Subject: Mobile measuring cell, 25 a year

We integrate inspection equipment. Our customer turns and grinds rings up to 120 mm across and wants them measured beside the machines. We need a mobile measuring cell: a wheeled cabinet with a work table and a six-axis collaborative arm that carries gauges to the part. We add gauges and fixtures ourselves.

The arm carries 5 kg, turns every axis at 180°/s and returns to a point within 0.05 mm. Without air or signal lines fitted, its tool face should get 800 mm out from its own column, for later jobs. It changes between four gauges unattended. It must not drop when power fails. The tool face is ISO 9409-1-50-4-M6. The arm must also fit our pedestals: four M8 on a 132 mm circle and two 8 mm dowels.

Our fixtures measure up to 500 x 400 mm and sit on a 50 mm grid of M6 threads with 12 mm locating bores. With parts they press on the table with up to 500 N. Some have magnetic bases. Rings are held at the middle of the grid.

The cell moves between bays. Two people push it, so keep it under 300 kg. It must pass a 1,000 mm doorway and stand in a bay 1,500 mm long, on floors that are not level. The table should be 850 to 950 mm high. One long side faces a gangway, and no door may swing into it. The operator teaches from a hand unit up to 2 m from the cell, and needs an emergency stop there and at the table. There is oil mist and fine grinding dust.

The site gives 230 V, 6 bar air and network. The cell itself may draw 900 W.

We can pay about €35,000 a cell, with no more than €10,000 of tooling over the whole project.

# The design

**What the load asks of the arm**

I start with the worst pose: the arm stretched level with 5 kg. I assume the load's centre is 100 mm beyond a 24 mm tool changer. With links of 425 and 392.2 mm and the load up to 245 mm from wrist 1's axis, the lever is about 1.06 m. The load alone puts 5 × 9.81 × 1.06 = 52 N m on the shoulder. With the arm's own weight I estimate 120 N m, to be tested.

A complete bought arm would take most of the €35,000, so I design the joints around bought motors, reducers and bearings. Development and safety approval then fall to us.

**Where the arm stands**

The three tool lines (two air, one signal) decide the layout. They cannot run inside the arm: a wrist's cable bush has a 5.4 mm bore and its harness takes 4 mm. So they run outside in a ribbed carrier, and the software limits the axes to protect them. Elbow bend is held between 34° and 144°, and forward lean to 48°. With a 100 mm gauge pointing down at table height, the far limit is 425 sin 48° + 392 sin 128.3° + 100 = 723 mm, or 735 mm with the 133 mm side offset. The near limit is about 375 mm.

At the middle of a long side, the column could stand no more than about 235 mm from the table's centre, which is too close to measure there. I put it on the centre line near one end, 462 mm from the middle. A 120 mm ring then lies 402 to 522 mm away.

The cabinet is 1120 x 620 mm on a 1200 x 700 mm base. A welded frame would need machining after welding to seat the table. Sawn stock 6063 profiles with slot nuts need no tooling and come out straight enough to carry a ground plate. Bent steel brackets with six M8 screws tie each corner. A 300 N push at table height, 0.7 m up and shared by eight corners, gives 26 N m each.

**A table that holds magnets**

Aluminium would be lighter, but magnetic bases do not hold on it. It would also sag more. As a plate supported on a 650 x 540 mm opening, 14.5 mm of steel sinks about 0.04 mm under a central 500 N, before allowing for the grid holes; aluminium would sink about 0.10 mm. I choose 420 stainless, ground last.

One plate would weigh 1.12 × 0.62 × 0.0145 × 7750 = 78 kg. Three plates are easier to handle, the heaviest being about 50 kg. Their seams lie over cross members turned flat, 80 mm wide, so each plate lands on its own 40 mm and its own slot. The arm's plate and the grid plate share the rear cross member's dowels, so they return to the same place after service.

The grid has 13 x 11 holes at 50 mm. They are blind and leave 3 mm below, so chips and oil stay out of the controls. The arm's 151 mm base disc overlaps the end rail and the cross member by about 18 mm each, so the plate beneath hardly works in bending.

**Six joints from two sizes**

At 180°/s a joint turns at 30 rpm. A 3030 rpm motor therefore suits 101:1. A planetary gear with one arc minute of backlash would give 0.27 mm at 917 mm, so I take strain wave units with their own crossed roller bearings.

The large motor gives 1.6 × 101 × 0.8 = 129 N m at the joint, under the reducer's 140. The board allows a 150 N m peak. One size throughout would save drawings, but a large motor and gear set weighs 1.81 kg against 0.50 kg for the small one. Three large wrists would add at least 3 × 1.31 × 9.81 × 0.817 = 31 N m and take the shoulder to about 151. So base, shoulder and elbow are large and the wrists small.

The small motor could give 24 N m, but its gear is rated at 14. The load's longest lever about wrist 1 is 245 mm, or 12 N m. With the wrists' own weight I estimate 14, which leaves no margin.

Each joint has a second encoder on its output, read through the hollow shaft. On power loss a sprung pin drops between the points of a six-point star on the rotor. The star slips at 2.0 to 2.4 N m, so it holds at least 2.0 × 101 = 202 N m at a large joint without hammering the gear. The rotor may turn up to 60° before it catches, so each joint sinks up to 0.6°. At full reach, shoulder, elbow and wrist 1 together lower the load's centre by up to 0.0104 × (1,062 + 637 + 245) = 20 mm. The pins' drop time adds to that.

**Making 25 a year**

The four housing and elbow shapes add up to 175 pieces a year. Pressure dies for them would exceed the tooling allowance, and milling from solid wastes most of the block. I use A356 sand castings round one core, with machined seats. Lids are printed in PA12, which needs no mould and allows their slanted shape. Shafts, flanges, foot and tube ends are turned. Output flanges are 7075. Panels and sheet parts are laser cut.

The links join by spigots with a key pin and radial screws, covered by rubber rings. Lip seals, face seals and lid gaskets are meant to keep mist and dust out of the joints.

**Power, stopping and access**

One harness carries 48 V, the bus and a safe-enable line from board to board through the hollow joints. The supply is limited to 12 A, or 576 W, which the controller shares out, so the joints cannot all peak together. Either emergency stop brakes the arm under power; 0.5 s later a relay removes the 48 V and the enable line, and the pins drop.

Two sliding doors face the gangway. A hinged leaf there would swing out 434 mm, so hinged doors go on the other side, in front of the mounting plate. The hand unit hangs on the front panel, with its spare cable coiled on the cabinet floor.

The joints are built on the bench. The base, posts, lower rails, control box, controls and panels go together while the top is open; top rails, cross members and table close it. The arm is then joined from the foot outward. With its board off and the encoder ring's set screw loose, a joint comes apart from both ends.

**Against the brief**

- Payload 5 kg: not shown. The shoulder needs about 120 of 129 N m; wrist 1 uses all its 14. Both must be recalculated from weighed parts, with a larger motor or gear if they run over, and need a heat test.
- 180°/s: open. The shoulder takes 1.49 N m × 317 rad/s = 472 W of the motor's 500 W, so its speed curve at 48 V must be checked; to be tested loaded.
- 0.05 mm return: to be tested.
- Collaborative use: open; contact forces must be measured and a safe speed set.
- 800 mm reach: met, 425 + 392.2 + 99.7 = 917 mm with the tool down and no lines.
- Rings at the middle: met, at 402 to 522 mm within 375 to 735 mm. With lines on, the grid's far edge, at least 762 mm away, is out of reach at table height, and so is everything within about 375 mm of the column.
- Four gauges: not yet shown, all entered from the front. The arm has 677 mm available if the gauge stands 40 mm above its fork. With the far seat 516 mm along the cell from the column, its entry would need √(516² + 508²) = 724 mm. So the rack stands 100 mm nearer the arm: the far entry needs √(416² + 508²) = 657 mm, and the nearest seat, 398 mm from the column, stays within reach. The 20 mm left at the far entry rest on the assumed 40 mm, so the gauges' real height above the fork must still be checked. At the nearest seat the base turns 78° from the pose drawn, of the 90° that the software allows. That winds the tool lines about 120 mm further round the base joint, and the full 90° about 138 mm, so they must be cut with 140 mm of slack, which isn't drawn yet; lines and arm's paths have still to be tried there.
- No drop on power failure: not met. The brakes hold, but only after the load sinks, at worst by more than 20 mm, which can trap a finger and also follows an emergency stop; to be tested. Spring-applied friction brakes that grip at any angle must replace the pins and stars; their room and weight have to be worked out, as the shoulder has only about 9 N m to spare and wrist 1 none. These brakes are not in the model that follows, and no cell can be released without them.
- Tool face and pedestal patterns: met, four M6 on 50 mm; four M8 and two 8 mm dowels on 132 mm. The buyer must confirm the dowels' angle.
- Fixtures: met, 600 x 500 mm between outer holes. The 500 N load is carried with the sag above.
- Mass: specified at 250 kg; my piece list suggests 265. Under 300, to be weighed with gauges and fixtures on.
- Doorway: met, 820 mm over the gauge forks.
- Bay: met, about 1,282 mm over hand unit and casters.
- Uneven floor: open; the four levelling casters' stroke must be checked against the floors, which the buyer has yet to describe.
- Table height: met, 902.5 mm.
- Gangway: met; the sliding doors open 400 mm. On that side the gauge forks would stand 160 mm out from the table at hip height, and the arm would reach out there to change gauges. So the rack is on the opposite long side, above the hinged doors. Those doors swing out 83 mm beneath the forks, so a gauge that hangs lower than that must be taken out before they are opened.
- Hand unit: met, with about 2.7 m of cable to pull out. Both emergency stops are fitted.
- Mist and dust: not met in the cabinet. Its fan draws air through open 3 mm door gaps and the hand unit's 16 mm cable bore, which need seals. The joints are to be tested.
- Supply: to be tested. Ratings of 570 W for the control box, 240 W for controls and 12 W for the charger add up to 822 W, but conversion losses may come on top, and 12 A on the 48 V line is already 576 W. The 24 V loads themselves draw 89 W: 576 + 89 + 12 = 677 W, so the 12 A limit must drop if losses pass 223 W. Air and network have rear glands. The two service sockets are extra.
- Price and tooling: not costed; to be added up before release, with dies for any profile that isn't stock. Own joints in two sizes, stock profiles, sand castings and printed lids serve them.

The drive boards' 12 V converter also needs its inductor rating checked.

design.py (build123d, millimetres) builds the pieces and their assembly, and ends with product, the parts list, where each made piece names the folder of its shop programs. Its other words: bodies: what moves as one, the first standing still; joins: how the copies of a body hold; joints: a tree, each at 0 in the pose drawn; stops: copies that meet at the end of a range; couples: gears, screws, belts and cables; cables: drawn only; order: each copy with the way it comes from, and how far; show: about six seconds of the product at work; carries: the load of its use; yearly: how many are made in a year; spec: the ratings, loads, sizes and flows of such a product; drives: what moves each axis; tools: tool points with their payload. Part 1 of 5:

FILE: design.py
"""Mobile measuring cell: a six-axis collaborative arm on a profile cabinet with a grid table."""

import math
from collections import defaultdict
from dataclasses import dataclass, replace
from functools import cache

from build123d import *


# ---------------------------------------------------------------- cabinet
LENGTH, WIDTH = 1120, 620
MODULE, RAIL = 40, 80  # profile series 8: 40 module, slot 8
SLOT, SLOT_LIP, SLOT_WIDTH, SLOT_DEPTH, SLOT_SKIN = 8, 4.5, 20, 12.25, 2
CORE_D = 6.8
CASTER_H, CASTER_PLATE, CASTER_PLATE_T, CASTER_TURN = 93, 160, 15, 190
POST_R, POST_H, POST_WALL = 80, 700, 3
POST_CORE, POST_PORT = 12, 27  # M8 cores and M5 ports, from the post's flat faces
CAP_LEG, CAP_T = 165, 12
BASE_Z = CASTER_H + CASTER_PLATE_T
FLOOR_Z = BASE_Z + RAIL
SILL_Z = FLOOR_Z + RAIL
TOP_Z = FLOOR_Z + POST_H
HEAD_Z = TOP_Z - RAIL
MID_Z, OPENING_H = (SILL_Z + HEAD_Z) / 2, HEAD_Z - SILL_Z
LONG, SHORT = LENGTH - 2 * POST_R, WIDTH - 2 * POST_R
RAIL_X, RAIL_Y = (LENGTH - MODULE) / 2, (WIDTH - MODULE) / 2
INNER_L, INNER_W = LENGTH - 2 * MODULE, WIDTH - 2 * MODULE
BRACKET_T, BRACKET_R, BRACKET_H, BRACKET_LEG, BRACKET_SCREW = 5, 6, 76, 48, 28
FLOOR_T, FLOOR_LIP, FLOOR_SCREWS, FLOOR_BUSH, FILTER_AT = 3, 36, (-400, 0, 400), (-440, -200), (150, 182)
COIL_AT, COIL_R, COIL_TURNS = (385, -130), 105, 4  # the pendant's spare cable lies loose on the floor
GRIP_AT, GRIP_SCREWS, GRIP_T, GRIP_SQUEEZE = (COIL_AT[0] + COIL_R, 10), 24, 4, 0.6  # the saddle that holds its fixed end
GEAR_PLATE_W, GEAR_PLATE_T, GEAR_PLATE_Y, GEAR_PLATE_LIP = 730, 3, 60, 40
GEAR_PLATE_SCREWS, GEAR_WINDOW, GEAR_WINDOW_Z = (-300, 0, 300), (400, 36), 790
DIN_L, DIN_Z, DIN_SCREW = 640, (680, 480), 305
CONTROL_BOX, CONTROL_Y, CONTROL_FEET = (460, 255, 450), -115, (490, 200)
AIR_UNIT_AT, VALVES_AT = (-130, 300), (-280, 300)  # x and z on the mounting plate

TABLE_PLATE, TABLE_T = 20, 14.5  # magnetic stainless plate, milled on both faces, drilled, and ground last as the datum for fixtures and arm
SEAM_X = 365  # both seams lie over cross members
TABLE_Z = TOP_Z + TABLE_T
GRID_PITCH, GRID = 50, (13, 11)
GRID_BORE, GRID_BORE_DEPTH, GRID_SCREW, GRID_THREAD = 12, 2.5, 6, 8.5  # H7 over a blind M6 thread, so that nothing falls into the cabinet
TABLE_PIN, TABLE_PIN_AT = (5, 14), (35, 200)  # from the middle of the rear cross member, which ties the arm's plate to the grid
TABLE_SLOT, TABLE_PIN_DEPTH = (7, 5.04), 8  # each plate sits on one dowel, and a slot over the other sets its angle
EDGE_BREAK, SEAM_R = 0.3, 0.5  # the edges and bore mouths of table and rack bar, and the table's corners at the seams
STOP_AT, GROMMET_AT, GROMMET_THREAD = (470, 210), (-468, 128), 50
GROMMET_LINES, GROMMET_ARM = ((-7, 8), (0, 8), (7, 8)), (6, -10)  # the ways through the grommet's seal
STOP_POCKET = 50  # thins the table for the stop's neck
HANDLE_AT, HANDLE_SPAN, HANDLE_H, HANDLE_D, HANDLE_BEND = (416, 204), 100, 44, 12, 18
STATIONS, STATION_PITCH, FIRST_STATION = 4, 112, -382
FORK_L, FORK_T, FORK_GAP, FORK_SEAT, FORK_LEDGE, FORK_SCREW = 160, 15, 76, 80, 4, 44
FORK_SINK, FORK_NOTCH = 3, (100, 8)  # a tool's collar drops into a round seat, and its two pins into notches
RACK_T, RACK_R, RACK_BOLT, RACK_GRIP, RACK_PORTS = 20, 4, 18, 9, ((-32, 9), (-16, 5), (0, 9))

PANEL_T, PANEL_SET, PANEL_PLAY, GROOVE, GROOVE_DEPTH = 4, 7, 0.8, 4.5, 7
STRIP_H, STRIP_W, STRIP_SCREW = 15, 30, 150
PANEL_X = LENGTH / 2 - PANEL_SET
DEVICE_THREAD, DEVICE_HOLE, DEVICE_GRIP = 22, 22.3, 6  # IEC 60947-5-1 panel hole and thickest panel
GLAND_THREAD, GLAND_HOLE = 20, 20.3  # EN 62444, M20 x 1.5
FRONT_EARTH, REAR_EARTH, FRAME_EARTH, LUG_T, CONTACT_T = (0, 668), (-110, 400), 200, 1, 3
TABLE_EARTH = {"front": (425, 60), "arm": (-462, -32), "grid": (25, 215)}
SWITCH_AT, BUTTONS_AT, BUSH_AT = (180, 748), ((172, 666), (172, 613)), (-130, 440)  # y and z on the front panel
SWITCH_SCREWS, SWITCH_FLANGE, SWITCH_BLOCK, SWITCH_H = 36, 4, (52, 55), 14  # four M4 from behind, through block and panel, keep the main switch from turning
SOCKETS_AT, CHARGER_AT, SOCKET_CUT, SOCKET_SCREWS = ((107, 322), (177, 322)), (170, 533), 42, 38
INLETS_AT, VENT_AT, VENT_CUT, VENT_SCREWS = ((-170, 320), (-110, 320), (-50, 320)), (110, 660), 116, 130  # rear panel
PENDANT, PENDANT_Z, PENDANT_OUT, PENDANT_PIN = (214, 266, 28), 640, 89, (30, 745)
HOLDER_W, HOLDER_T, HOLDER_PLAY, HOLDER_Z, HOLDER_SCREWS = 112, 3, 1, (560, 775), (70, 150)

TRACK_T, TONGUE, TONGUE_H, DOOR_PLAY = 10, 3, 5, 3
SLIDER_W, SLIDER_H, SLIDER_FRAME, SLIDER_T, GLIDER = 498, 518, 32, 16, 0.5
SLIDER_STEP = 22  # the rear door runs this far behind the front one
TENON, TENON_PLAY = (14, 8, 20), 0.2
DOOR_W, DOOR_H, DOOR_FRAME, DOOR_T = (LONG - RAIL) / 2 - 2 * DOOR_PLAY, OPENING_H - 2 * DOOR_PLAY, 55, 20
KEEPER_RELIEF = 0.6  # under the latch's nose, more than a sliding door can yaw
HINGE_Z, HINGE_L, HINGE_T, HINGE_SCREW, HINGE_PITCH = 215, 80, 6, 13, 50
LATCH_L, LATCH_H, LATCH_T, LATCH_NOSE, LATCH_SCREW, KEEPER_L, KEEPER_SCREW, LATCH_PITCH = 56, 64, 22, 5.5, 16, 20, 10, 36

# ---------------------------------------------------------------- arm
ARM_X, DISC_T = -462, 20
SHOULDER_H, UPPER_ARM, FOREARM, ELBOW_STEP, WRIST_SIDE, WRIST_PITCH, FLANGE_OUT = 162.5, 425, 392.2, 131, 133.3, 99.7, 99.6
POSE = {"base": 20, "shoulder": 2, "elbow": 94, "wrist 1": 2, "wrist 2": 90, "wrist 3": 18}
RATIO, EFFICIENCY = 101, 0.8
BEND = 3.2  # cables bend round so many diameters
FOOT_R, FOOT_RIM, FOOT_BORE, FOOT_PCD, SCALLOP_R, SCALLOP_ANGLE = 75.5, 22, 52, 132, 8.5, 100
DISC_PCD, GLAND_Z = 80, 12
SEAM_TILT, LID_WALL, LID_BEAD = 22, 2.5, 3
LEAD_IN, FIT, BOND, RUN_GAP, LIP_GAP = 0.5, 0.02, 0.025, 0.2, 0.5  # on the radius or along the axis
SPIGOT_FIT, BALL_FIT = 0.03, 0.004  # on the radius: the spigots' play, which the radial screws draw shut, and the ball bearings' grip
PLUG_BOND, TUBE_PRESS, PILOT_FIT, GEAR_FIT, SLIP_FIT = 0.15, 0.025, 0.01, 0.025, 0.008  # on the radius
KEY_DROP, KEY_PLAY, SLIDE_RING, PILOT_H = 3.5, 0.1, (4, 1), 3  # the slide ring's height, and how much of it stands out of the mouth
SLIDE_RING_GAP = 0.15  # between the slide ring's face and the flat ring round it
SPLINE_PILOT, SPLINE_PIN, CUP_WALL, CLIP_LAND = 2, (3, 8), 0.8, 1.5
SEAL_RAMP = (0.5, 1.9)  # the 15 degree lead-in over which a seal's lip passes
LINING_T, PRESSURE_T, SHIM_T, BRAKE_FLAT, BRAKE_PLAY, PIN_LIFT = 0.8, 1.5, 0.5, 1, 0.15, 1.5
CAST_STOCK, PRELOAD_GAP, PRELOAD_SET = 1.5, 1, 1.1
GASKET_H, GASKET_GAP = 2, 1.35  # free and squeezed
STANDOFF_H, BOARD_T, HEAD_H, HEAD_W, HEAD_D, RING_H, EAR_T = 12, 1.6, 6, 14, 7, 4, 3
PLUNGER_TOP, PLUNGER_T = 5, 1.5
HUB_WALL, HUB_H, HUB_LIP, HEAD_PIN = 4, 5, 0.8, (2, 14)  # the output encoder ring's hub, and the dowel through both read heads
STANDOFF_TURNS, SOLENOID_TURN, HEAD_TURN, LEAD_TURN, HARNESS_TURN, SET_SCREW_TURN = (0, 130, 230), 180, 65, 335, 21, 210  # round the bearing plate
PLUG_H, PLUG_ROOM, LEAD_SET, GRIP_WALL, GRIP_LIP = 3, 8, 8, 1.2, 1.5  # the board's sockets and the grommets that grip the harness
BUSH_WALL, BUSH_L, BUSH_COLLAR = 0.8, 8, (2.5, 1.2)  # in the cable tube's mouth
HEAT_BLOCK, HEAT_SCREWS, HEAT_PAD_T = (24, 20, 9), (7, 4), 3  # under the large board's bridge
LID_PAD, LID_PAD_OUT = (20, 24), 0.6
CARRIER_R, CARRIER_BORE, CARRIER_PITCH, CARRIER_LIFT, STRAP_W = 16, 8, 10.5, 34, 22
UPPER_STRAPS, UPPER_TWIST, FORE_STRAPS, CARRIER_SAG = (126, 298), -15, (112, 322), 11
SENSOR_FLOOR, SENSOR_FLOOR_T, SENSOR_H, SENSOR_R, SENSOR_PCD, SENSOR_END, SOCKET_DROP = 69, 4, 14, 28, 44, 93, 63.5  # below wrist 2's axis
SENSOR_PILOT, SENSOR_PIN, TOOL_SEAL, TOOL_GROOVE = 8, (3, 8), (60, 2), (30.3, 8.3, 2.65)  # the groove's radius, height and width
SENSOR_SLOT, TOOL_SLOT_DEPTH, HOUSING_PIN_TURN, TOOL_PIN_TURN = (4, 3.04), 4.5, 90, 75  # the sensor's pilots centre it, and on each face one dowel in a radial slot clocks it
TOOL_R, TOOL_RECESS, TOOL_RECESS_DEPTH, TOOL_PCD, TOOL_PIN = 31.5, 31.5, 6.2, 50, 6  # ISO 9409-1-50-4-M6
CLAMP_R, CLAMP_H, CLAMP_DROP, CLAMP_REACH, CLAMP_BLOCK, CLAMP_PORT = 43, 18, 93, 66, 36, (55, 9)
CHANGER_R, CHANGER_H, SOCKET_TURN = 37, 24, 30


@dataclass(frozen=True)
class Seat:
    """A connection: the spigot of one link in the lip of the next, a key pin that clocks it, radial screws, and a flat ring over them."""
    name: str
    width: float
    outer: float
    lip: float
    ring: float  # the flat ring's bore before it is stretched over the lip
    spigot: float
    screw: int
    length: int
    count: int
    key: tuple

    key_out = property(lambda seat: 0.6 * seat.key[0])
    key_z = property(lambda seat: seat.width / 2 - KEY_DROP)
    keyway_z = property(lambda seat: seat.key_z - seat.key[0] / 2 - 0.5)


LARGE_SEAT = Seat("Large", width=13, outer=58, lip=56, ring=54.75, spigot=50, screw=4, length=12, count=12, key=(3, 8))
ELBOW_SEAT = Seat("Elbow", width=13, outer=48.5, lip=46.5, ring=45.5, spigot=41, screw=4, length=12, count=8, key=(3, 8))
SMALL_SEAT = Seat("Small", width=9, outer=37.5, lip=36, ring=35.25, spigot=32.5, screw=3, length=8, count=6, key=(2, 6))


@dataclass(frozen=True)
class Size:
    """A joint module. Z is its axis, with the output below and the lid above; the branch points along X."""
    name: str
    seat: Seat
    branch_r: float
    blend: float
    out: float  # to the middle of the flat ring on the output
    arm: float  # to the middle of the flat ring on the branch
    seam: float
    lid_top: float
    lid_edge: float
    boss_at: float
    boss_r: float
    core_r: float  # everything from here on lies inside
    pocket_x: float
    gear_r: float
    gear_pcd: float
    gear_screw: int
    gear_screws: int
    gear_screw_l: int
    gear_pin: tuple
    brim: tuple  # the flexspline's clamped rim: inner radius, thickness
    cup_r: float
    cup_l: float
    race_h: float
    spline_r: float
    spline_h: float
    pilot_r: float
    hub_pcd: float
    hub_screw: int
    hub_screws: int
    hub_screw_l: int
    flange_web: float
    flange_rim: float
    wave_r: float
    wave_h: float
    wave_flat: float
    wave_recess: float  # room for the circlip and its pliers
    wave_clip: tuple
    seal: tuple
    bearing: tuple
    web_z: float
    stator: tuple
    rotor: tuple
    deck: float
    ear_at: float
    ear_r: float
    plate_r: float
    plate_wall: float
    plate_z: float
    plate_t: float
    brake_z: float
    brake_seat: float
    star: tuple
    washer: tuple  # the brake's wave washer: width, thickness, fitted height, free height
    shim_r: float  # DIN 988
    preload: tuple  # the rear bearing's wave spring: thickness, waves
    clip: tuple  # DIN 471: groove diameter, groove width, thickness
    encoder: tuple
    head_screw_l: int
    pin_at: float
    solenoid: tuple
    standoff_at: float
    board_r: float
    bridge: tuple  # on the board: its middle from the axis, and the pitch of its three rows
    plug_run: float  # from the harness's grommet to its socket
    pegs: tuple  # of the power sockets: diameter, distance behind the mouth, and places across a harness socket and the motor's
    support: tuple  # the cable tube's bearing in the rotor shaft
    tube_seal: tuple
    tube_bore: float
    harness: float
    core: float
    lead: float

    r = property(lambda s: s.seat.outer)
    mouth = property(lambda s: -s.out + s.seat.width / 2 + RUN_GAP)
    spline_z = property(lambda s: -s.out + s.seat.width / 2 + 1)
    cup_z = property(lambda s: s.spline_z + SPLINE_PILOT + 0.5)
    race_z = property(lambda s: s.cup_z + s.spline_h)
    shoulder_z = property(lambda s: s.cup_z + s.cup_l)
    brim_z = property(lambda s: s.shoulder_z - s.brim[1])
    gear_grip = property(lambda s: s.gear_screw_l - s.race_h - s.brim[1])
    wave_z = property(lambda s: s.race_z + 2)
    wave_clip_z = property(lambda s: s.wave_z - s.wave_clip[2])
    shaft_z = property(lambda s: s.wave_clip_z - CLIP_LAND)
    journal = property(lambda s: s.bearing[0] / 2)
    bearing_r = property(lambda s: s.bearing[1] / 2)
    bearing_seat = property(lambda s: s.bearing_r - BALL_FIT)
    abutment = property(lambda s: s.journal + 1)
    pad_z = property(lambda s: s.deck + 1)
    plate_top = property(lambda s: s.plate_z + s.plate_t)
    board_z = property(lambda s: s.plate_top + STANDOFF_H)
    board_top = property(lambda s: s.board_z + BOARD_T)
    tube_r = property(lambda s: s.support[0] / 2)
    tube_z = property(lambda s: s.flange_z + 2)
    ring_z = property(lambda s: s.plate_top + 1)
    ring_seat = property(lambda s: s.tube_r - SEAL_RAMP[0])
    tube_top = property(lambda s: s.ring_z + RING_H + HUB_H - HUB_LIP)
    shaft_top = property(lambda s: s.rear_z + s.bearing[2])
    support_z = property(lambda s: s.shaft_top - s.support[2])
    tube_seal_z = property(lambda s: s.support_z - s.tube_seal[1] - 0.5)
    hub_z = property(lambda s: s.shaft_z - 1)
    grip_r = property(lambda s: s.harness / 2 + GRIP_WALL)
    rear_z = property(lambda s: s.plate_z - PRELOAD_GAP)
    star_z = property(lambda s: s.brake_z + LINING_T)
    pressure_z = property(lambda s: s.star_z + s.star[2] + LINING_T)
    shim_z = property(lambda s: s.pressure_z + PRESSURE_T + s.washer[2])
    clip_z = property(lambda s: s.shim_z + SHIM_T)
    groove_z = property(lambda s: s.clip_z + s.clip[2] - s.clip[1])
    flat_z = property(lambda s: s.pressure_z - LINING_T / 2)
    stroke = property(lambda s: s.star[2] + PIN_LIFT)
    flange_z = property(lambda s: s.spline_z - s.flange_web)
    head_at = property(lambda s: s.encoder[1] + 0.3 + HEAD_D / 2)


LARGE = Size("Large", LARGE_SEAT, branch_r=57, blend=10, out=72.5, arm=65.5, seam=36, lid_top=66, lid_edge=9, boss_at=50.5, boss_r=5,
             core_r=52, pocket_x=44, gear_r=55, gear_pcd=102, gear_screw=4, gear_screws=12, gear_screw_l=30, gear_pin=(5, 14), brim=(44, 3.3), cup_r=31, cup_l=34,
             race_h=18.7, spline_r=42.5, spline_h=10, pilot_r=34, hub_pcd=77, hub_screw=4, hub_screws=12, hub_screw_l=30, flange_web=7.5, flange_rim=32,
             wave_r=11, wave_h=10, wave_flat=1, wave_recess=16, wave_clip=(21, 1.3, 1.2),
             seal=(35, 4), bearing=(25, 37, 7), web_z=-15, stator=(42.5, 26.5, 21), rotor=(26, 21, 17), deck=12, ear_at=47.5, ear_r=4,
             plate_r=42.5, plate_wall=4, plate_z=25, plate_t=9, brake_z=7.5, brake_seat=15, star=(34, 24, 2), washer=(4, 0.7, 1.5, 2.4), shim_r=21,
             preload=(0.6, 4), clip=(28.6, 1.6, 1.5), encoder=(13.5, 20), head_screw_l=20, pin_at=30, solenoid=(8, 10, 2.5), standoff_at=33,
             board_r=50, bridge=(36, 6.5), plug_run=25, pegs=(3, 5.15, (-2.35, 2.35), (0,)),
             support=(15, 21, 4), tube_seal=(19, 3), tube_bore=6, harness=5, core=2.4, lead=4)
SMALL = Size("Small", SMALL_SEAT, branch_r=36.8, blend=8, out=54, arm=WRIST_PITCH - 54, seam=21, lid_top=54, lid_edge=8, boss_at=31.5, boss_r=4.25,
             core_r=34.5, pocket_x=28, gear_r=35, gear_pcd=64, gear_screw=3, gear_screws=8, gear_screw_l=22, gear_pin=(3, 8), brim=(24, 2.4), cup_r=18, cup_l=23.5,
             race_h=14.1, spline_r=25, spline_h=6, pilot_r=19, hub_pcd=44, hub_screw=3, hub_screws=6, hub_screw_l=20, flange_web=5.5, flange_rim=17,
             wave_r=7, wave_h=7, wave_flat=0.5, wave_recess=11.5, wave_clip=(13.4, 1.1, 1),
             seal=(25, 3), bearing=(17, 26, 5), web_z=-12, stator=(25, 15.5, 13.5), rotor=(15, 13, 10), deck=6, ear_at=29, ear_r=3.3,
             plate_r=25, plate_wall=2.5, plate_z=17, plate_t=6.5, brake_z=2, brake_seat=11, star=(20.5, 15.5, 1.5), washer=(2.5, 0.4, 1.2, 1.95), shim_r=15,
             preload=(0.4, 3), clip=(21, 1.3, 1.2), encoder=(9.5, 13), head_screw_l=18, pin_at=19, solenoid=(5.5, 6, 1.5), standoff_at=19.5,
             board_r=32.5, bridge=(22.5, 5), plug_run=16.5, pegs=(1.7, 3.75, (-3.75, 3.75), (-2.5, 2.5)),
             support=(10, 15, 4), tube_seal=(13, 3), tube_bore=3.5, harness=4, core=1.7, lead=2.8)
SHOULDER_SIDE = LARGE.out + LARGE.arm
LONG_BRANCH = replace(SMALL, arm=WRIST_SIDE - (SHOULDER_SIDE - ELBOW_STEP) - SMALL.out)
ELBOW_UP, ELBOW_ARM, ELBOW_BALL, ELBOW_WALL = ELBOW_STEP - LARGE.out, 64.5, 50, 5
UPPER_TUBE, FORE_TUBE, PLUG_L = (80, 3), (72, 2.5), 22
UPPER_NECK, ELBOW_NECK, WRIST_NECK = 40, 32, 13
UPPER_TUBE_L = UPPER_ARM - 2 * (LARGE.arm + UPPER_NECK)
FORE_TUBE_L = FOREARM - ELBOW_ARM - ELBOW_NECK - SMALL.arm - WRIST_NECK

# ---------------------------------------------------------------- holes and sections
PITCH = {2: 0.4, 3: 0.5, 4: 0.7, 5: 0.8, 6: 1, 8: 1.25, 10: 1.5, 12: 1.75}
TAP_DRILL = {2: 1.6, 3: 2.5, 4: 3.3, 5: 4.2, 6: 5, 8: 6.8, 10: 8.5, 12: 10.2}
CLEARANCE = {2: 2.4, 3: 3.4, 4: 4.5, 5: 5.5, 6: 6.6, 8: 9}
CAP_HEAD = {2: 3.8, 3: 5.5, 4: 7, 5: 8.5, 6: 10, 8: 13}  # ISO 4762
CLINCH = {5: (6.4, 8.7, 2), 6: (8.7, 11, 4)}  # self-clinching nuts: shank, body, height
SUNK_HEAD = 2.24  # ISO 10642, times the thread
PIN_PLAY = 0.02  # a dowel is pressed into one piece and slips into the next
ON_FLOOR, HANGING = (Align.CENTER, Align.CENTER, Align.MIN), (Align.CENTER, Align.CENTER, Align.MAX)
FLIP = Rot(180, 0, 0)


@dataclass
class Holes:
    """A pattern of like holes. Each spot lies on the face, with its z out of the work."""
    spots: list
    d: float
    depth: float
    tap: float = 0
    tap_depth: float = 0
    sink: float = 0
    bore: float = 0
    bore_depth: float = 0
    reamed: bool = False
    through: bool = True
    pitch: float = 0  # of a fine thread


def tapped(size, depth, spots):
    return Holes(spots, TAP_DRILL[size], depth + 3 * PITCH[size], tap=size, tap_depth=depth, through=False)


def tapped_through(size, thickness, spots):
    return Holes(spots, TAP_DRILL[size], thickness, tap=size, tap_depth=thickness)


def fine_tapped(size, pitch, thickness, spots):
    return Holes(spots, size - pitch, thickness, tap=size, tap_depth=thickness, pitch=pitch)


def clinched(size, thickness, spots):
    return Holes(spots, CLINCH[size][0], thickness)


def clear(size, thickness, spots):
    return Holes(spots, CLEARANCE[size], thickness)


def countersunk(size, thickness, spots):
    return Holes(spots, CLEARANCE[size], thickness, sink=SUNK_HEAD * size)


def counterbored(size, thickness, seat, spots):
    return Holes(spots, CLEARANCE[size], thickness, bore=CAP_HEAD[size] + 1, bore_depth=seat)


def reamed(d, depth, spots, through=False):
    return Holes(spots, d, depth, reamed=True, through=through)


def drill(*patterns):
    """Cuts the patterns into the piece that is being built."""
    for holes in patterns:
        with Locations(*holes.spots):
            if holes.bore:
                CounterBoreHole(holes.d / 2, holes.bore / 2, holes.bore_depth, holes.depth)
            if holes.sink:
                CounterSinkHole(holes.d / 2, holes.sink / 2, holes.depth, 90)
            elif holes.depth > holes.tap_depth and not holes.bore:
                Hole(holes.d / 2, holes.depth)
            if holes.tap:
                Hole(holes.tap / 2, holes.tap_depth)


def facing(point, way, x_dir=None):
    return Plane(origin=point, x_dir=x_dir, z_dir=way).location


def polar(radius, angle, z=0):
    return Vector(radius * math.cos(math.radians(angle)), radius * math.sin(math.radians(angle)), z)


def bolt_circle(count, diameter, z, start=0, down=False):
    return [Pos(polar(diameter / 2, start + 360 * k / count, z)) * (FLIP if down else Location()) for k in range(count)]


def square(pitch_x, pitch_y, z=0):
    return [Pos(i * pitch_x / 2, j * pitch_y / 2, z) for i in (-1, 1) for j in (-1, 1)]


def radial(seat, radius, frame=Location()):
    """The screws of a connection. Its frame lies in the middle of the flat ring, with z out of the socket."""
    return [frame * Rot(0, 0, 360 * (k + 0.5) / seat.count) * facing((radius, 0, 0), (1, 0, 0)) for k in range(seat.count)]


def lip_holes(seat, frame):
    return countersunk(seat.screw, seat.lip - seat.spigot + 1, radial(seat, seat.lip, frame))


def key_hole(seat, frame=Location(), wall=0):
    """For the key pin in a spigot: blind, or through a wall."""
    return reamed(seat.key[0], wall or seat.key[1] - seat.key_out, [frame * facing((seat.spigot - SPIGOT_FIT, 0, seat.key_z), (1, 0, 0))], wall > 0)


def keyway_outline(seat, frame):  # inside the lip
    with BuildSketch() as keyway:
        with Locations((seat.spigot + seat.key_out - 2, 0)):
            SlotCenterToCenter(4, seat.key[0] + KEY_PLAY)
    return frame * Pos(0, 0, seat.keyway_z) * keyway.sketch


def outline(points, plane=Plane.XY):
    """A polygon. A third number at a corner is a chamfer, or a radius where "round" follows."""
    with BuildSketch(plane) as sketch:
        with BuildLine():
            Polyline(*[p[:2] for p in points], close=True)
        make_face()
        for u, v, size, *how in (p for p in points if len(p) > 2):
            corner = sketch.vertices().sort_by_distance((u, v, 0))[0]
            fillet(corner, size) if how else chamfer(corner, size)
    return sketch.sketch


def half_section(points):
    return outline(points, Plane.XZ)


def ring_section(inner, outer, z, height, edge=0.3):
    return half_section([(inner, z, edge), (outer, z, edge), (outer, z + height, edge), (inner, z + height, edge)])


def socket_room(seat, frame):
    """What is cut away to make a lip and its socket."""
    floor, end, far = -seat.width / 2, seat.width / 2 - LIP_GAP, seat.width + 10
    with BuildPart() as room:
        revolve(half_section([(0, floor), (seat.spigot, floor), (seat.spigot, end - LEAD_IN), (seat.spigot + LEAD_IN, end), (seat.lip, end),
                              (seat.lip, floor), (seat.lip + 14, floor), (seat.lip + 14, far), (0, far)]))
        extrude(keyway_outline(seat, Location()), amount=seat.width)
    return frame * room.part


# ---------------------------------------------------------------- joint modules
def seam_plane(s, lift=0):
    tilt = math.radians(SEAM_TILT)
    return Plane(origin=(0, 0, s.seam + lift), x_dir=(math.cos(tilt), 0, math.sin(tilt)), z_dir=(-math.sin(tilt), 0, math.cos(tilt)))


def branch_frame(s):
    return facing((s.arm, 0, 0), (1, 0, 0), (0, 0, -1))


def output_frame(s):
    return Pos(0, 0, -s.out)


def lid_spots(s, lift):
    """The four lid screws, so far above the seam."""
    points = [polar(s.boss_at, 45 + 90 * k) for k in range(4)]
    return [Pos(p.X, p.Y, round(s.seam + p.X * math.tan(math.radians(SEAM_TILT)), 1) + lift) for p in points]


def gear_pins(s):
    """The bore centres the reducer and the screws carry its torque; one dowel clocks it."""
    return reamed(s.gear_pin[0], s.gear_pin[1] / 2, bolt_circle(1, s.gear_pcd, s.shoulder_z, 180 / s.gear_screws, down=True))


def housing_holes(s):
    return [tapped(s.gear_screw, s.gear_grip + 1.1, bolt_circle(s.gear_screws, s.gear_pcd, s.shoulder_z, down=True)),
            tapped(3, 6.5, bolt_circle(4, 2 * s.ear_at, s.pad_z)), tapped(3, 7.5, lid_spots(s, -3)), lip_holes(s.seat, branch_frame(s))]


@cache
def housing_skin(s, stock=0):
    """Barrel and branch, blended into a T and cut off on the slant for the lid."""
    with BuildPart() as skin:
        Cylinder(s.r, 4 * s.r, rotation=(0, 0, 180))
        with BuildSketch(Plane.YZ):
            Circle(s.branch_r)
        extrude(amount=s.arm + s.seat.width / 2 + 8)
        fillet(skin.edges().filter_by(GeomType.BSPLINE), s.blend)
        split(bisect_by=Plane.YZ.offset(s.arm + s.seat.width / 2 + stock), keep=Keep.BOTTOM)
        split(bisect_by=Plane.XY.offset(s.mouth - stock), keep=Keep.TOP)
        split(bisect_by=seam_plane(s, stock), keep=Keep.BOTTOM)
    return skin.part


@cache
def housing_room(s, past=20):
    """The cored inside: gear room, web, motor room, and the pocket through which the harness reaches the branch"""
    gear, stator, top = s.gear_r - CAST_STOCK, s.stator[0] - CAST_STOCK, s.seam + s.r / 2 + past
    web, low, high = s.bearing_r - 3 - CAST_STOCK, s.shoulder_z - CAST_STOCK, s.web_z + CAST_STOCK
    with BuildPart() as pocket:
        with BuildSketch(Plane.YZ.offset(s.pocket_x)):
            Circle(s.seat.spigot - 2)
        extrude(amount=s.arm + s.seat.width / 2 + past - s.pocket_x)
        with Locations((0, 0, s.deck)):
            Cylinder(s.core_r, 2 * s.r, rotation=(0, 0, 180), align=HANGING, mode=Mode.SUBTRACT)
        with Locations((0, 0, s.web_z + 2)):  # the wall round the reducer and its screws
            Cylinder(s.gear_r + 3.5, 2 * s.r, rotation=(0, 0, 180), align=HANGING, mode=Mode.SUBTRACT)
    with BuildPart() as room:
        revolve(half_section([(0, s.mouth - past), (gear, s.mouth - past), (gear, low, 3, "round"), (web, low), (web, high), (stator, high, 3, "round"),
                              (stator, s.deck), (s.r - 4, s.deck), (s.r - 4, top), (0, top)]))
        with BuildSketch(Plane.XY.offset(s.deck)):
            with PolarLocations(s.boss_at, 4, 45):
                with Locations((s.boss_r, 0)):
                    SlotCenterToCenter(2 * s.boss_r, 2 * s.boss_r)
            boss = polar(s.boss_at, 45)
            with Locations((boss.X, boss.Y), (boss.X, -boss.Y)):
                Rectangle(s.pocket_x - boss.X + 2, 2 * s.boss_r, align=(Align.MIN, Align.CENTER))
        extrude(amount=top, mode=Mode.SUBTRACT)
        add(pocket.part)
        with Locations(*bolt_circle(4, 2 * s.ear_at, s.deck - 1)):
            Cylinder(s.ear_r, 2 + CAST_STOCK, align=ON_FLOOR, mode=Mode.SUBTRACT)
    return room.part


@cache
def make_housing(s):
    seal_z, lip_r, front_z, stator_r = s.shoulder_z + s.seal[1] + 1, s.bearing_r - 2.5, s.web_z - s.bearing[2], s.stator[0]
    with BuildPart() as housing:
        add(housing_skin(s))
        add(housing_room(s), mode=Mode.SUBTRACT)
        revolve(half_section([(0, s.mouth), (s.gear_r + LEAD_IN, s.mouth), (s.gear_r, s.mouth + LEAD_IN), (s.gear_r, s.shoulder_z),
                              (s.seal[0] / 2 + LEAD_IN, s.shoulder_z), (s.seal[0] / 2, s.shoulder_z + LEAD_IN), (s.seal[0] / 2, seal_z),
                              (lip_r, seal_z), (lip_r, front_z), (s.bearing_seat, front_z), (s.bearing_seat, s.web_z - LEAD_IN),
                              (s.bearing_seat + LEAD_IN, s.web_z), (stator_r, s.web_z), (stator_r, s.deck - LEAD_IN),
                              (stator_r + LEAD_IN + 1, s.pad_z), (0, s.pad_z)]), mode=Mode.SUBTRACT)
        with Locations(*bolt_circle(4, 2 * s.ear_at, s.pad_z)):
            Cylinder(s.ear_r + 0.2, CAST_STOCK + 1, align=ON_FLOOR, mode=Mode.SUBTRACT)
        with Locations(*lid_spots(s, -3)):
            Cylinder(3.25, 8, align=ON_FLOOR, mode=Mode.SUBTRACT)
        add(socket_room(s.seat, branch_frame(s)), mode=Mode.SUBTRACT)
        drill(gear_pins(s), *housing_holes(s))
    return housing.part


def dome_section(radius, top, edge):
    return half_section([(0, 0), (radius, 0), (radius, top - 3, edge, "round"), (0.55 * radius, top, 100, "round"), (0, top)])


def lid_pad(s):
    """The raised field on the deep side of a wrist's lid."""
    with BuildPart() as pad:
        with BuildSketch(Plane.YZ):
            with Locations((0, s.seam)):
                RectangleRounded(*LID_PAD, 3)
        extrude(amount=-s.r - 1)
        Cylinder(s.r - 0.3 + LID_PAD_OUT, s.lid_top, align=ON_FLOOR, mode=Mode.INTERSECT)
    return pad.part


@cache
def make_lid(s):
    with BuildPart() as room:
        revolve(dome_section(s.r - 3, s.lid_top - LID_WALL, s.lid_edge - LID_WALL))
        with PolarLocations(s.boss_at, 4, 45):
            Cylinder(4.75, s.lid_top, align=ON_FLOOR, mode=Mode.SUBTRACT)
    with BuildPart() as rebate:  # for the gasket
        Cylinder(s.r - 0.5, 2 * s.r, align=ON_FLOOR)
        split(bisect_by=seam_plane(s, GASKET_GAP), keep=Keep.BOTTOM)
    with BuildPart() as lid:
        revolve(dome_section(s.r - 0.3, s.lid_top, s.lid_edge))
        with BuildPart() as bead:
            Cylinder(s.r + 0.8, 2 * s.r, align=ON_FLOOR)
            split(bisect_by=seam_plane(s, LID_BEAD), keep=Keep.BOTTOM)
        if s is SMALL:
            add(lid_pad(s))
        add(room.part, mode=Mode.SUBTRACT)
        add(rebate.part, mode=Mode.SUBTRACT)
        split(bisect_by=seam_plane(s), keep=Keep.TOP)
        with Locations(*lid_spots(s, -3)):
            Cylinder(3, 6, align=ON_FLOOR)  # feet that locate the lid
        with Locations(*lid_spots(s, 3)):
            Cylinder(3.2, s.lid_top, align=ON_FLOOR, mode=Mode.SUBTRACT)
            Hole(CLEARANCE[3] / 2, 6)
    return lid.part


@cache
def make_lid_gasket(s):
    with BuildPart() as gasket:
        with BuildSketch():
            Circle(s.r - 0.6)
            Circle(s.r - 2.7, mode=Mode.SUBTRACT)
        extrude(amount=2 * s.r)
        split(bisect_by=seam_plane(s, GASKET_H), keep=Keep.BOTTOM)
        split(bisect_by=seam_plane(s), keep=Keep.TOP)
    return gasket.part


@cache
def make_flat_ring(seat):
    with BuildPart() as ring:
        with BuildSketch():
            Circle(seat.outer)
            Circle(seat.ring, mode=Mode.SUBTRACT)
        extrude(amount=seat.width / 2, both=True)
    return ring.part


@cache
def make_slide_ring(s):  # pressed into the housing's mouth, it closes the gap to the lip that turns under it, outside the keyway
    (height, out), inner, face, outer = SLIDE_RING, s.seat.spigot + LEAD_IN, s.seat.ring - SLIDE_RING_GAP, s.gear_r + 0.1
    with BuildPart() as ring:
        revolve(half_section([(inner, 0), (face, 0), (face, out), (outer, out + LEAD_IN), (outer, height, 0.3), (inner, height)]))
    return ring.part


def flange_section(s):
    """Its pilot centres it in the circular spline, and its hub holds the cable tube; the harness leaves through a bush in its middle."""
    low, high, web, top = -s.out - s.seat.width / 2, s.spline_z - 1.5, s.flange_z, s.spline_z + SPLINE_PILOT
    spigot, tube, pilot, hub = s.seat.spigot - SPIGOT_FIT, s.tube_r - TUBE_PRESS, s.pilot_r - PILOT_FIT, s.tube_r + HUB_WALL
    return half_section([(s.flange_rim, low, LEAD_IN), (spigot, low, LEAD_IN), (spigot, high, LEAD_IN), (s.spline_r, high), (s.spline_r, s.spline_z),
                         (pilot, s.spline_z), (pilot, top, LEAD_IN), (hub, top), (hub, s.hub_z, LEAD_IN), (tube, s.hub_z, LEAD_IN), (tube, s.tube_z), (s.tube_bore, s.tube_z),
                         (s.tube_bore, web, 1.5, "round"), (s.flange_rim, web)])


def spline_pin(s):
    return reamed(SPLINE_PIN[0], SPLINE_PIN[1] / 2, bolt_circle(1, s.hub_pcd, s.spline_z, 180 / s.hub_screws))


def flange_holes(s):
    low = -s.out - s.seat.width / 2
    return [counterbored(s.hub_screw, s.spline_z - low, s.flange_z - low, bolt_circle(s.hub_screws, s.hub_pcd, low, down=True)), spline_pin(s),
            tapped(s.seat.screw, s.seat.length - (s.seat.lip - s.seat.spigot) + 2 * PITCH[s.seat.screw], radial(s.seat, s.seat.spigot - SPIGOT_FIT, output_frame(s))),
            key_hole(s.seat, output_frame(s))]


@cache
def make_output_flange(s):
    with BuildPart() as flange:
        revolve(flange_section(s))
        drill(*flange_holes(s))
        for holes in (spline_pin(s), key_hole(s.seat, output_frame(s))):  # the drill's point under each blind pin
            with Locations(holes.spots[0] * Pos(0, 0, -holes.depth)):
                Cone(0, 0.45 * holes.d, 0.27 * holes.d, align=HANGING, mode=Mode.SUBTRACT)
    return flange.part


def cable_tube_skin(s, skin=0, stock=0):
    """From the flange up: the ground length that slips through seal and bearing, the ramp that leads into both, and the encoder ring's seat."""
    outer, seat = s.tube_r - SLIP_FIT + skin, s.ring_seat - PILOT_FIT + stock
    return [(outer, s.tube_z), (outer, s.ring_z - SEAL_RAMP[1]), (seat, s.ring_z), (seat, s.tube_top)]


def cable_tube_section(s, skin=0, stock=0):
    foot, *ramp, top = cable_tube_skin(s, skin, stock)
    return half_section([(s.tube_bore, s.tube_z), (*foot, 0.3 + skin), *ramp, (*top, 0.3 + stock), (s.tube_bore, s.tube_top, 0.3)])


@cache
def make_cable_tube(s):  # pressed into the output and borne in the rotor shaft; shields the harness and carries the output's encoder ring
    with BuildPart() as tube:
        revolve(cable_tube_section(s))
    return tube.part


def shaft_section(s, stock=0):
    """From the gear end: the wave generator's seat and shoulder, the seal's ramp, journal, magnet hub, brake seat, encoder seat, journal.
    Inside, the seats of the cable tube's seal and of its bearing, which is bonded in so that it keeps all its clearance."""
    bore, wave, journal, top = s.tube_r + 0.5, s.wave_r - SLIP_FIT + stock, s.journal + BALL_FIT + stock, s.shaft_top
    hub, hub_z, encoder_z, step = s.rotor[1] - BOND, s.web_z + 2, s.plate_z - HEAD_H, s.wave_z + s.wave_h
    support, seal, (rise, run) = s.support[1] / 2 + PILOT_FIT - stock, s.tube_seal[0] / 2, SEAL_RAMP
    return half_section([(bore, s.shaft_z, 0.3), (wave, s.shaft_z, 0.3 + stock), (wave, step), (s.journal - rise, step), (journal, step + run * (1 + stock / rise)), (journal, s.web_z),
                         (s.abutment, s.web_z), (s.abutment, hub_z - 1), (hub + 1.5, hub_z - 1), (hub + 1.5, hub_z), (hub, hub_z), (hub, s.brake_z, 0.3),
                         (s.brake_seat - FIT, s.brake_z), (s.brake_seat - FIT, encoder_z, 0.3), (s.encoder[0] - BOND, encoder_z),
                         (s.encoder[0] - BOND, s.rear_z), (journal, s.rear_z), (journal, top, 0.3 + stock), (support, top, 0.3 + stock),
                         (support, s.support_z), (seal, s.support_z, 0.3), (seal, s.tube_seal_z), (bore, s.tube_seal_z)])


@cache
def make_rotor_shaft(s):
    beside = (Align.MIN, Align.CENTER, Align.MIN)
    with BuildPart() as shaft:
        revolve(shaft_section(s))
        for z, seat, (groove, width, _) in ((s.groove_z, s.brake_seat, s.clip), (s.wave_clip_z, s.wave_r, s.wave_clip)):  # DIN 471 grooves
            with BuildSketch(Plane.XY.offset(z)):
                Circle(seat + 1)
                Circle(groove / 2, mode=Mode.SUBTRACT)
            extrude(amount=width, mode=Mode.SUBTRACT)
        with Locations((s.wave_r - s.wave_flat, 0, s.shaft_z)):  # drives the wave generator
            Box(2, 2 * s.wave_r, s.wave_z + s.wave_h - s.shaft_z, align=beside, mode=Mode.SUBTRACT)
        with Locations((0, 0, s.flat_z)):  # two flats drive the brake's pressure ring
            with PolarLocations(s.brake_seat - BRAKE_FLAT, 2):
                Box(2, 2 * s.brake_seat, s.shaft_top - s.flat_z, align=beside, mode=Mode.SUBTRACT)
    return shaft.part


def star_outline(s):
    tip, valley, _ = s.star
    with BuildSketch() as star:
        with BuildLine():
            for k in range(6):
                Line(polar(tip, 60 * k - 2.5), polar(tip, 60 * k + 2.5))
                ThreePointArc(polar(tip, 60 * k + 2.5), polar(valley, 60 * k + 30), polar(tip, 60 * k + 57.5))
        make_face()
        Circle(s.brake_seat + BRAKE_PLAY, mode=Mode.SUBTRACT)
    return star.sketch


@cache
def make_brake_star(s):  # with a dry lining on each face, it slips between the shaft's hub and the pressure ring when the pin catches a point
    with BuildPart() as star:
        extrude(star_outline(s), amount=s.star[2])
    return star.part


def pressure_outline(s):
    with BuildSketch() as bore:
        Circle(s.brake_seat + BRAKE_PLAY)
        Rectangle(2 * (s.brake_seat - BRAKE_FLAT + BRAKE_PLAY), 2 * s.shim_r, mode=Mode.INTERSECT)
    with BuildSketch() as ring:
        Circle(s.shim_r)
        add(bore.sketch, mode=Mode.SUBTRACT)
    return ring.sketch


@cache
def make_pressure_ring(s):  # turns with the shaft, so that only the linings rub
    with BuildPart() as ring:
        extrude(pressure_outline(s), amount=PRESSURE_T)
    return ring.part


def plate_section(s):
    low, inner, ear, seat_top = s.web_z + s.stator[2] + RUN_GAP, s.plate_r - s.plate_wall, s.ear_at + s.ear_r, s.plate_z + s.bearing[2]
    return half_section([(inner, low), (s.plate_r - FIT, low, LEAD_IN), (s.plate_r - FIT, s.pad_z), (ear, s.pad_z), (ear, s.pad_z + EAR_T),
                         (s.plate_r, s.pad_z + EAR_T), (s.plate_r, s.plate_top, LEAD_IN), (s.bearing_r - 2.5, s.plate_top), (s.bearing_r - 2.5, seat_top),
                         (s.bearing_r + FIT, seat_top), (s.bearing_r + FIT, s.plate_z, LEAD_IN), (inner, s.plate_z)])


def head_frame(s, z):
    return Rot(0, 0, HEAD_TURN) * Pos(s.head_at, 0, z)


def standoff_spots(s, z):
    return [Pos(polar(s.standoff_at, turn, z)) for turn in STANDOFF_TURNS]


def bridge_frame(s, z):
    return Pos(0, -s.bridge[0], z)


def heat_block_holes():
    return [countersunk(3, HEAT_BLOCK[2], [Pos(side * HEAT_SCREWS[0], HEAT_SCREWS[1], HEAT_BLOCK[2]) for side in (-1, 1)])]


def plate_holes(s):
    heads = head_frame(s, s.plate_top)
    block = [bridge_frame(s, s.plate_top - HEAT_BLOCK[2]) * spot for spot in heat_block_holes()[0].spots if s is LARGE]
    return [clear(3, EAR_T, bolt_circle(4, 2 * s.ear_at, s.pad_z + EAR_T)), reamed(HEAD_PIN[0], s.plate_t, [heads], True),
            tapped_through(3, s.plate_t, standoff_spots(s, s.plate_top) + block),
            tapped_through(s.solenoid[1], s.plate_t, [Pos(polar(s.pin_at, SOLENOID_TURN, s.plate_top))]),
            clear(2, s.plate_t, [heads * Pos(0, side * (HEAD_W - 5) / 2) for side in (-1, 1)])]


def ear_outline(s):
    with BuildSketch() as ears:
        Circle(s.plate_r)
        with PolarLocations(s.ear_at - s.ear_r, 4):
            SlotCenterToCenter(2 * s.ear_r, 2 * s.ear_r)
        fillet([v for v in ears.vertices() if abs(Vector(v).length - s.plate_r) < 0.01], 3.2)
    return ears.sketch


def lead_at(s, turn=LEAD_TURN):
    return polar(s.plate_r - 1, turn)


@cache
def make_bearing_plate(s):  # a cup over brake and encoder, in which the rear bearing slides under its preload spring
    with BuildPart() as plate:
        revolve(plate_section(s))
        extrude(ear_outline(s), amount=2 * s.r, mode=Mode.INTERSECT)
        with Locations(lead_at(s), lead_at(s, HEAD_TURN)):  # open notches for the leads of the motor and its read head
            Cylinder(s.plate_wall + 1, 4 * s.r, mode=Mode.SUBTRACT)
        drill(*plate_holes(s))
    return plate.part


@cache
def make_heat_block():  # leads the large bridge's heat into the bearing plate and the housing
    with BuildPart() as block:
        Box(*HEAT_BLOCK, align=ON_FLOOR)
        drill(*heat_block_holes())
    return block.part


def grips(s):
    """Where a grommet holds the harness in the board: the length from the branch, and the length through the tube."""
    return polar(s.plate_r + s.harness, HARNESS_TURN), Vector()


def lead_notches(s):
    """On the board's rim, with x outward: for the leads of the motor's read head, the output's read head and the brake."""
    return [Rot(0, 0, turn) * Pos(math.sqrt(s.board_r ** 2 - side ** 2), side) for turn, side in ((90, -5), (90, 5), (SOLENOID_TURN, grips(s)[0].Y))]


def board_outline(s):
    lead = lead_at(s)
    with BuildSketch() as board:
        Circle(s.board_r)
        with PolarLocations(s.boss_at, 4, 45):
            Circle(s.boss_r + 1.75, mode=Mode.SUBTRACT)
        with Locations((lead.X + s.lead, lead.Y)):
            SlotOverall(7 * s.lead + 1, s.lead + 2, mode=Mode.SUBTRACT)
        with Locations(*grips(s)):
            Circle(s.grip_r, mode=Mode.SUBTRACT)
        with PolarLocations(grips(s)[0].length, 1, HARNESS_TURN):
            Rectangle(2 * s.harness, s.harness + 0.5, align=(Align.MIN, Align.CENTER), mode=Mode.SUBTRACT)
        with Locations(*lead_notches(s)):
            RectangleRounded(9, 6, 2, mode=Mode.SUBTRACT)
    return board.sketch


def terminals(s):
    """The mouths of the board's keyed power sockets, which all look along X: harness from the branch, harness through the tube, motor."""
    return [Vector(at.X - run, at.Y, s.board_top + PLUG_H) for at, run in zip((*grips(s), lead_at(s)), (s.plug_run, s.plug_run, BEND * s.lead + PLUG_ROOM))]


@cache
def make_drive_board(s):
    peg, behind, harness, motor = s.pegs
    pegs = [Pos(mouth.X - behind, mouth.Y + y, BOARD_T) for mouth, across in zip(terminals(s), (harness, harness, motor)) for y in across]
    with BuildPart() as board:
        extrude(board_outline(s), amount=BOARD_T)
        drill(Holes(standoff_spots(s, BOARD_T), 3.2, BOARD_T), Holes(pegs, peg, BOARD_T))
    return board.part

# Bought parts of a joint
@cache
def make_ring(inner, outer, height, edge=0.3):
    with BuildPart() as ring:
        revolve(ring_section(inner, outer, 0, height, edge))
    return ring.part


def ball_track(bore, outside, width, gap=0):  # the balls, which hold the two rings together, are drawn as a ridge on the inner one
    split, ridge = (bore + 0.32 * (outside - bore)) / 2 + gap, (outside - bore) / 8
    return [(split, 0), (split, width / 2 - ridge), (split + ridge, width / 2), (split, width / 2 + ridge), (split, width)]


@cache
def make_inner_ring(bore, outside, width):
    with BuildPart() as ring:
        revolve(half_section([(bore / 2, 0, width / 25), *ball_track(bore, outside, width), (bore / 2, width, width / 25)]))
    return ring.part


@cache
def make_outer_ring(bore, outside, width):
    with BuildPart() as ring:
        revolve(half_section([(outside / 2, 0, width / 25), (outside / 2, width, width / 25), *ball_track(bore, outside, width, 0.1)[::-1]]))
    return ring.part


def make_stator(s):
    return make_ring(s.stator[1], s.stator[0] - BOND, s.stator[2], LEAD_IN)


def make_magnets(s):
    return make_ring(s.rotor[1], s.rotor[0], s.rotor[2])


@cache
def make_lip_seal(shaft, outside, height):
    inner, outer = (shaft + (outside - shaft) / 5) / 2, outside / 2 + 0.1
    with BuildPart() as seal:
        revolve(half_section([(inner, 0), (outer, 0, 0.3), (outer, height, 0.3), (inner, height), (shaft / 2 - 0.2, height / 2)]))
    return seal.part


@cache
def make_heat_pad():
    with BuildPart() as pad:
        Box(*HEAT_BLOCK[:2], HEAT_PAD_T, align=ON_FLOOR)
    return pad.part


@cache
def make_wave_spring(inner, width, thickness, height, waves):
    """One open turn at its free height, about z = 0."""
    with BuildPart() as spring:
        for k in range(8 * waves):
            angle, rise = 45 * k / waves, (height - thickness) / 2 * math.cos(math.radians(45 * k))
            with BuildSketch(Plane(origin=polar(inner + width / 2, angle, rise), x_dir=polar(1, angle), z_dir=polar(1, angle + 90))):
                Rectangle(width, thickness)
        loft()
    return spring.part


def make_wave_washer(s):
    return make_wave_spring(s.brake_seat + 0.2, *s.washer[:2], s.washer[3], 3)


def make_lining(s):
    return make_ring(s.brake_seat + BRAKE_PLAY, s.rotor[1], LINING_T, 0.05)


def make_shim(s):
    return make_ring(s.brake_seat + FIT, s.shim_r, SHIM_T, 0.05)


def make_preload_spring(s):  # holds the rotor on the front bearing's shoulder against the wave generator's thrust
    return make_wave_spring(s.bearing_r - 2.5, 2.3, s.preload[0], PRELOAD_GAP + PRELOAD_SET, s.preload[1])


def make_motor_ring(s):
    return make_ring(s.encoder[0], s.encoder[1], RING_H)


def set_screw_spot(s):
    return facing((s.ring_seat + HUB_WALL, 0, RING_H + (HUB_H - HUB_LIP) / 2), (1, 0, 0))


@cache
def make_output_ring(s):  # the lip inside its hub stops on the cable tube's end
    hub, top = s.ring_seat + HUB_WALL, RING_H + HUB_H
    with BuildPart() as ring:
        revolve(half_section([(s.ring_seat, 0, 0.3), (s.encoder[1], 0, 0.3), (s.encoder[1], RING_H, 0.3), (hub, RING_H), (hub, top, 0.3), (s.tube_bore, top, 0.3),
                              (s.tube_bore, top - HUB_LIP), (s.ring_seat, top - HUB_LIP)]))
        drill(Holes([set_screw_spot(s)], 3, HUB_WALL + 0.5))
    return ring.part


@cache
def make_circlip(seat, groove, _, thickness):
    with BuildPart() as clip:
        with BuildSketch():
            Circle(1.12 * seat + 0.5)
            Circle(groove / 2, mode=Mode.SUBTRACT)
            with Locations((seat, 0)):
                Rectangle(8, 3, mode=Mode.SUBTRACT)
        extrude(amount=thickness)
    return clip.part


# The reducers are full-length, high-torque hat units with their crossed roller bearing round the flexspline: size 25 is 110 x 34, size 14 is 70 x 23.5.
# The hat's brim and the bearing's outer ring are screwed to the housing; the circular spline, on the inner ring, is the output, so that 100:1 teeth give 101:1.
def race_screws(s):
    return clear(s.gear_screw, s.race_h + s.brim[1], bolt_circle(s.gear_screws, s.gear_pcd, s.brim_z - s.race_h, down=True))


def race_pin(s):
    return reamed(s.gear_pin[0] + KEY_PLAY, s.gear_pin[1] / 2 + 1, [spot * FLIP for spot in gear_pins(s).spots])


def race_threads(s):
    return Holes(bolt_circle(s.hub_screws, s.hub_pcd, s.race_z, down=True), s.hub_screw, s.hub_screw_l - (s.race_z - s.flange_z) + 2)


def roller_track(s, gap=0):  # the rollers are drawn as a ridge on the inner ring
    split, middle = s.spline_r + gap, s.brim_z - s.race_h / 2
    return [(split, middle - 2), (split + 2, middle), (split, middle + 2)]


@cache
def make_outer_race(s):
    low, outer = s.brim_z - s.race_h, s.gear_r - GEAR_FIT
    with BuildPart() as race:
        revolve(half_section([(s.spline_r + 0.1, low), (outer, low, LEAD_IN), (outer, s.brim_z, 0.3), (s.spline_r + 0.1, s.brim_z), *roller_track(s, 0.1)[::-1]]))
        drill(race_screws(s), race_pin(s))
    return race.part


@cache
def make_inner_race(s):
    top, bore = s.brim_z - 1, s.cup_r + 1.5
    with BuildPart() as race:
        revolve(half_section([(bore, s.race_z), (s.spline_r, s.race_z, 0.3), *roller_track(s), (s.spline_r, top), (bore, top)]))
        drill(race_threads(s))
    return race.part


@cache
def make_circular_spline(s):
    with BuildPart() as spline:
        revolve(half_section([(s.pilot_r, s.spline_z, 0.3), (s.spline_r, s.spline_z, 0.3), (s.spline_r, s.race_z, 0.3), (s.cup_r + 0.1, s.race_z),
                              (s.cup_r + 0.1, s.cup_z), (s.pilot_r, s.cup_z)]))
        drill(clear(s.hub_screw, s.race_z - s.spline_z, bolt_circle(s.hub_screws, s.hub_pcd, s.race_z)),
              reamed(SPLINE_PIN[0] + KEY_PLAY, SPLINE_PIN[1] / 2 + 1, [spot * FLIP for spot in spline_pin(s).spots]))
    return spline.part


@cache
def make_flexspline(s):
    outer, inner, diaphragm = s.gear_r - GEAR_FIT, s.cup_r - CUP_WALL, s.brim_z + CUP_WALL
    with BuildPart() as hat:
        revolve(half_section([(inner, s.cup_z), (s.cup_r, s.cup_z), (s.cup_r, s.brim_z, 0.7, "round"), (outer, s.brim_z), (outer, s.shoulder_z, LEAD_IN),
                              (s.brim[0], s.shoulder_z), (s.brim[0], diaphragm), (inner, diaphragm, 0.7 + CUP_WALL, "round")]))
        drill(race_screws(s), race_pin(s))
    return hat.part


@cache
def make_wave_generator(s):  # slips onto the shaft's flat, between a shoulder and a circlip; the oval cam and its ball race are drawn round
    rim, hub, cam_top, top = s.cup_r - CUP_WALL - 0.1, s.wave_recess + 2.5, s.cup_z + s.wave_h, s.wave_z + s.wave_h
    with BuildPart() as cam:
        revolve(half_section([(s.wave_recess, s.cup_z, 0.3), (rim, s.cup_z, 0.3), (rim, cam_top, LEAD_IN), (hub, cam_top), (hub, top, LEAD_IN),
                              (s.wave_r, top, 0.2), (s.wave_r, s.wave_z), (s.wave_recess, s.wave_z)]))
        with Locations((s.wave_r - s.wave_flat + FIT, 0, s.wave_z)):
            Box(2, s.wave_r, s.wave_h - LEAD_IN, align=(Align.MIN, Align.CENTER, Align.MIN))
    return cam.part


@cache
def make_solenoid(s):
    radius, thread, pin = s.solenoid
    with BuildPart() as solenoid:
        Cylinder(radius, HEAD_H, align=ON_FLOOR)
        Cylinder(thread / 2, s.plate_t, align=HANGING)
        with Locations((0, 0, PLUNGER_TOP)):
            Cylinder(pin + FIT, 2 * s.plate_t, align=HANGING, mode=Mode.SUBTRACT)
            Cylinder(pin + 1.2, PLUNGER_T + s.stroke, align=HANGING, mode=Mode.SUBTRACT)
    return solenoid.part


@cache
def make_brake_pin(s):  # lifted clear of the star, as it is under power; without power it drops between the points
    with BuildPart() as pin:
        with Locations((0, 0, PLUNGER_TOP)):
            Cylinder(s.solenoid[2], PLUNGER_TOP + s.plate_top - s.star_z - s.stroke, align=HANGING)
            Cylinder(s.solenoid[2] + 1, PLUNGER_T, align=HANGING)
        chamfer(pin.edges().sort_by(Axis.Z)[0], 0.3)
    return pin.part


@cache
def make_harness_grommet(s, harness):  # it grips the harness, so that no twist reaches the plug
    bore, top = harness / 2, BOARD_T + GRIP_LIP
    with BuildPart() as grommet:
        revolve(half_section([(bore, -GRIP_LIP, 0.4, "round"), (s.grip_r - 0.2, -GRIP_LIP), (s.grip_r + 0.5, 0), (s.grip_r, 0), (s.grip_r, BOARD_T),
                              (s.grip_r + GRIP_WALL, BOARD_T), (s.grip_r + GRIP_WALL, top, 0.5, "round"), (bore, top, 0.5, "round")]))
    return grommet.part


@cache
def make_tube_bush(s):  # the harness turns freely in it, and is kept off the metal
    bore, outside, (rim, collar) = s.tube_bore - BUSH_WALL, s.tube_bore + FIT, BUSH_COLLAR
    with BuildPart() as bush:
        revolve(half_section([(bore, -collar, 1, "round"), (s.tube_bore + rim, -collar), (s.tube_bore + rim, 0), (outside, 0), (outside, BUSH_L, 0.3), (bore, BUSH_L, 0.3, "round")]))
    return bush.part


@cache
def make_read_head(screw_hole):
    with BuildPart() as head:
        Box(HEAD_D, HEAD_W, HEAD_H, align=ON_FLOOR)
        with GridLocations(0, HEAD_W - 5, 1, 2):
            Hole(screw_hole / 2)
        Hole((HEAD_PIN[0] + PIN_PLAY) / 2)
    return head.part


@cache
def make_standoff():
    with BuildPart() as standoff:
        with BuildSketch():
            RegularPolygon(2.75, 6, major_radius=False)
        extrude(amount=STANDOFF_H)
        Cylinder(1.5, 6, align=HANGING)
        with Locations((0, 0, STANDOFF_H)):
            Hole(1.5, 7)
    return standoff.part


# ---------------------------------------------------------------- foot, links and tool flange
FOOT_RING = SHOULDER_H - LARGE.out
FOOT_PIN, FOOT_PIN_OUT = (8, 20), 8
FOOT_DOWELS, DISC_DOWELS = bolt_circle(2, FOOT_PCD, 0), bolt_circle(2, FOOT_PCD, 0, 90)  # up into the foot and down into the table
FOOT_GLAND = facing((0, FOOT_R, GLAND_Z), (0, 1, 0))


def disc_section():
    return ring_section(20, FOOT_R, 0, DISC_T, LEAD_IN)


def disc_holes():
    return [counterbored(8, DISC_T, 9, bolt_circle(4, DISC_PCD, DISC_T, 45)), tapped_through(8, DISC_T, bolt_circle(4, FOOT_PCD, DISC_T, 45)),
            reamed(FOOT_PIN[0], DISC_T, [Pos(0, 0, DISC_T) * spot for spot in FOOT_DOWELS + DISC_DOWELS], True)]


@cache
def make_base_disc():
    with BuildPart() as disc:
        revolve(disc_section())
        drill(*disc_holes())
    return disc.part


def foot_section():
    seat = LARGE_SEAT
    floor, end = FOOT_RING - seat.width / 2, FOOT_RING + seat.width / 2 - LIP_GAP
    return half_section([(FOOT_BORE, 0, LEAD_IN), (FOOT_R, 0, LEAD_IN), (FOOT_R, FOOT_RIM, 20, "round"), (seat.outer, floor), (seat.lip, floor), (seat.lip, end),
                         (seat.spigot, end, LEAD_IN), (seat.spigot, floor), (seat.spigot - 3, floor), (seat.spigot - 3, floor - 5), (FOOT_BORE, floor - 12)])


def scallop_outline():
    apex, reach = FOOT_PCD / 2 + 1 - SCALLOP_R / math.sin(math.radians(SCALLOP_ANGLE / 2)), 40
    side = polar(reach, SCALLOP_ANGLE / 2)
    return outline([(apex, 0, SCALLOP_R, "round"), (apex + side.X, -side.Y), (apex + side.X, side.Y)])


def foot_holes():
    return [counterbored(8, FOOT_RIM, 8.5, bolt_circle(4, FOOT_PCD, FOOT_RIM, 45)), reamed(FOOT_PIN[0] + PIN_PLAY, FOOT_PIN_OUT + 2, [spot * FLIP for spot in FOOT_DOWELS]),
            fine_tapped(12, 1.5, FOOT_R - FOOT_BORE + 1, [FOOT_GLAND]), lip_holes(LARGE_SEAT, Pos(0, 0, FOOT_RING))]


@cache
def make_foot():
    with BuildPart() as foot:
        revolve(foot_section())
        with BuildSketch(Plane.XY.offset(FOOT_RIM)):
            with PolarLocations(0, 4, 45):
                add(scallop_outline())
        extrude(amount=FOOT_RING, mode=Mode.SUBTRACT)
        extrude(keyway_outline(LARGE_SEAT, Pos(0, 0, FOOT_RING)), amount=LARGE_SEAT.width, mode=Mode.SUBTRACT)
        drill(*foot_holes())
    return foot.part
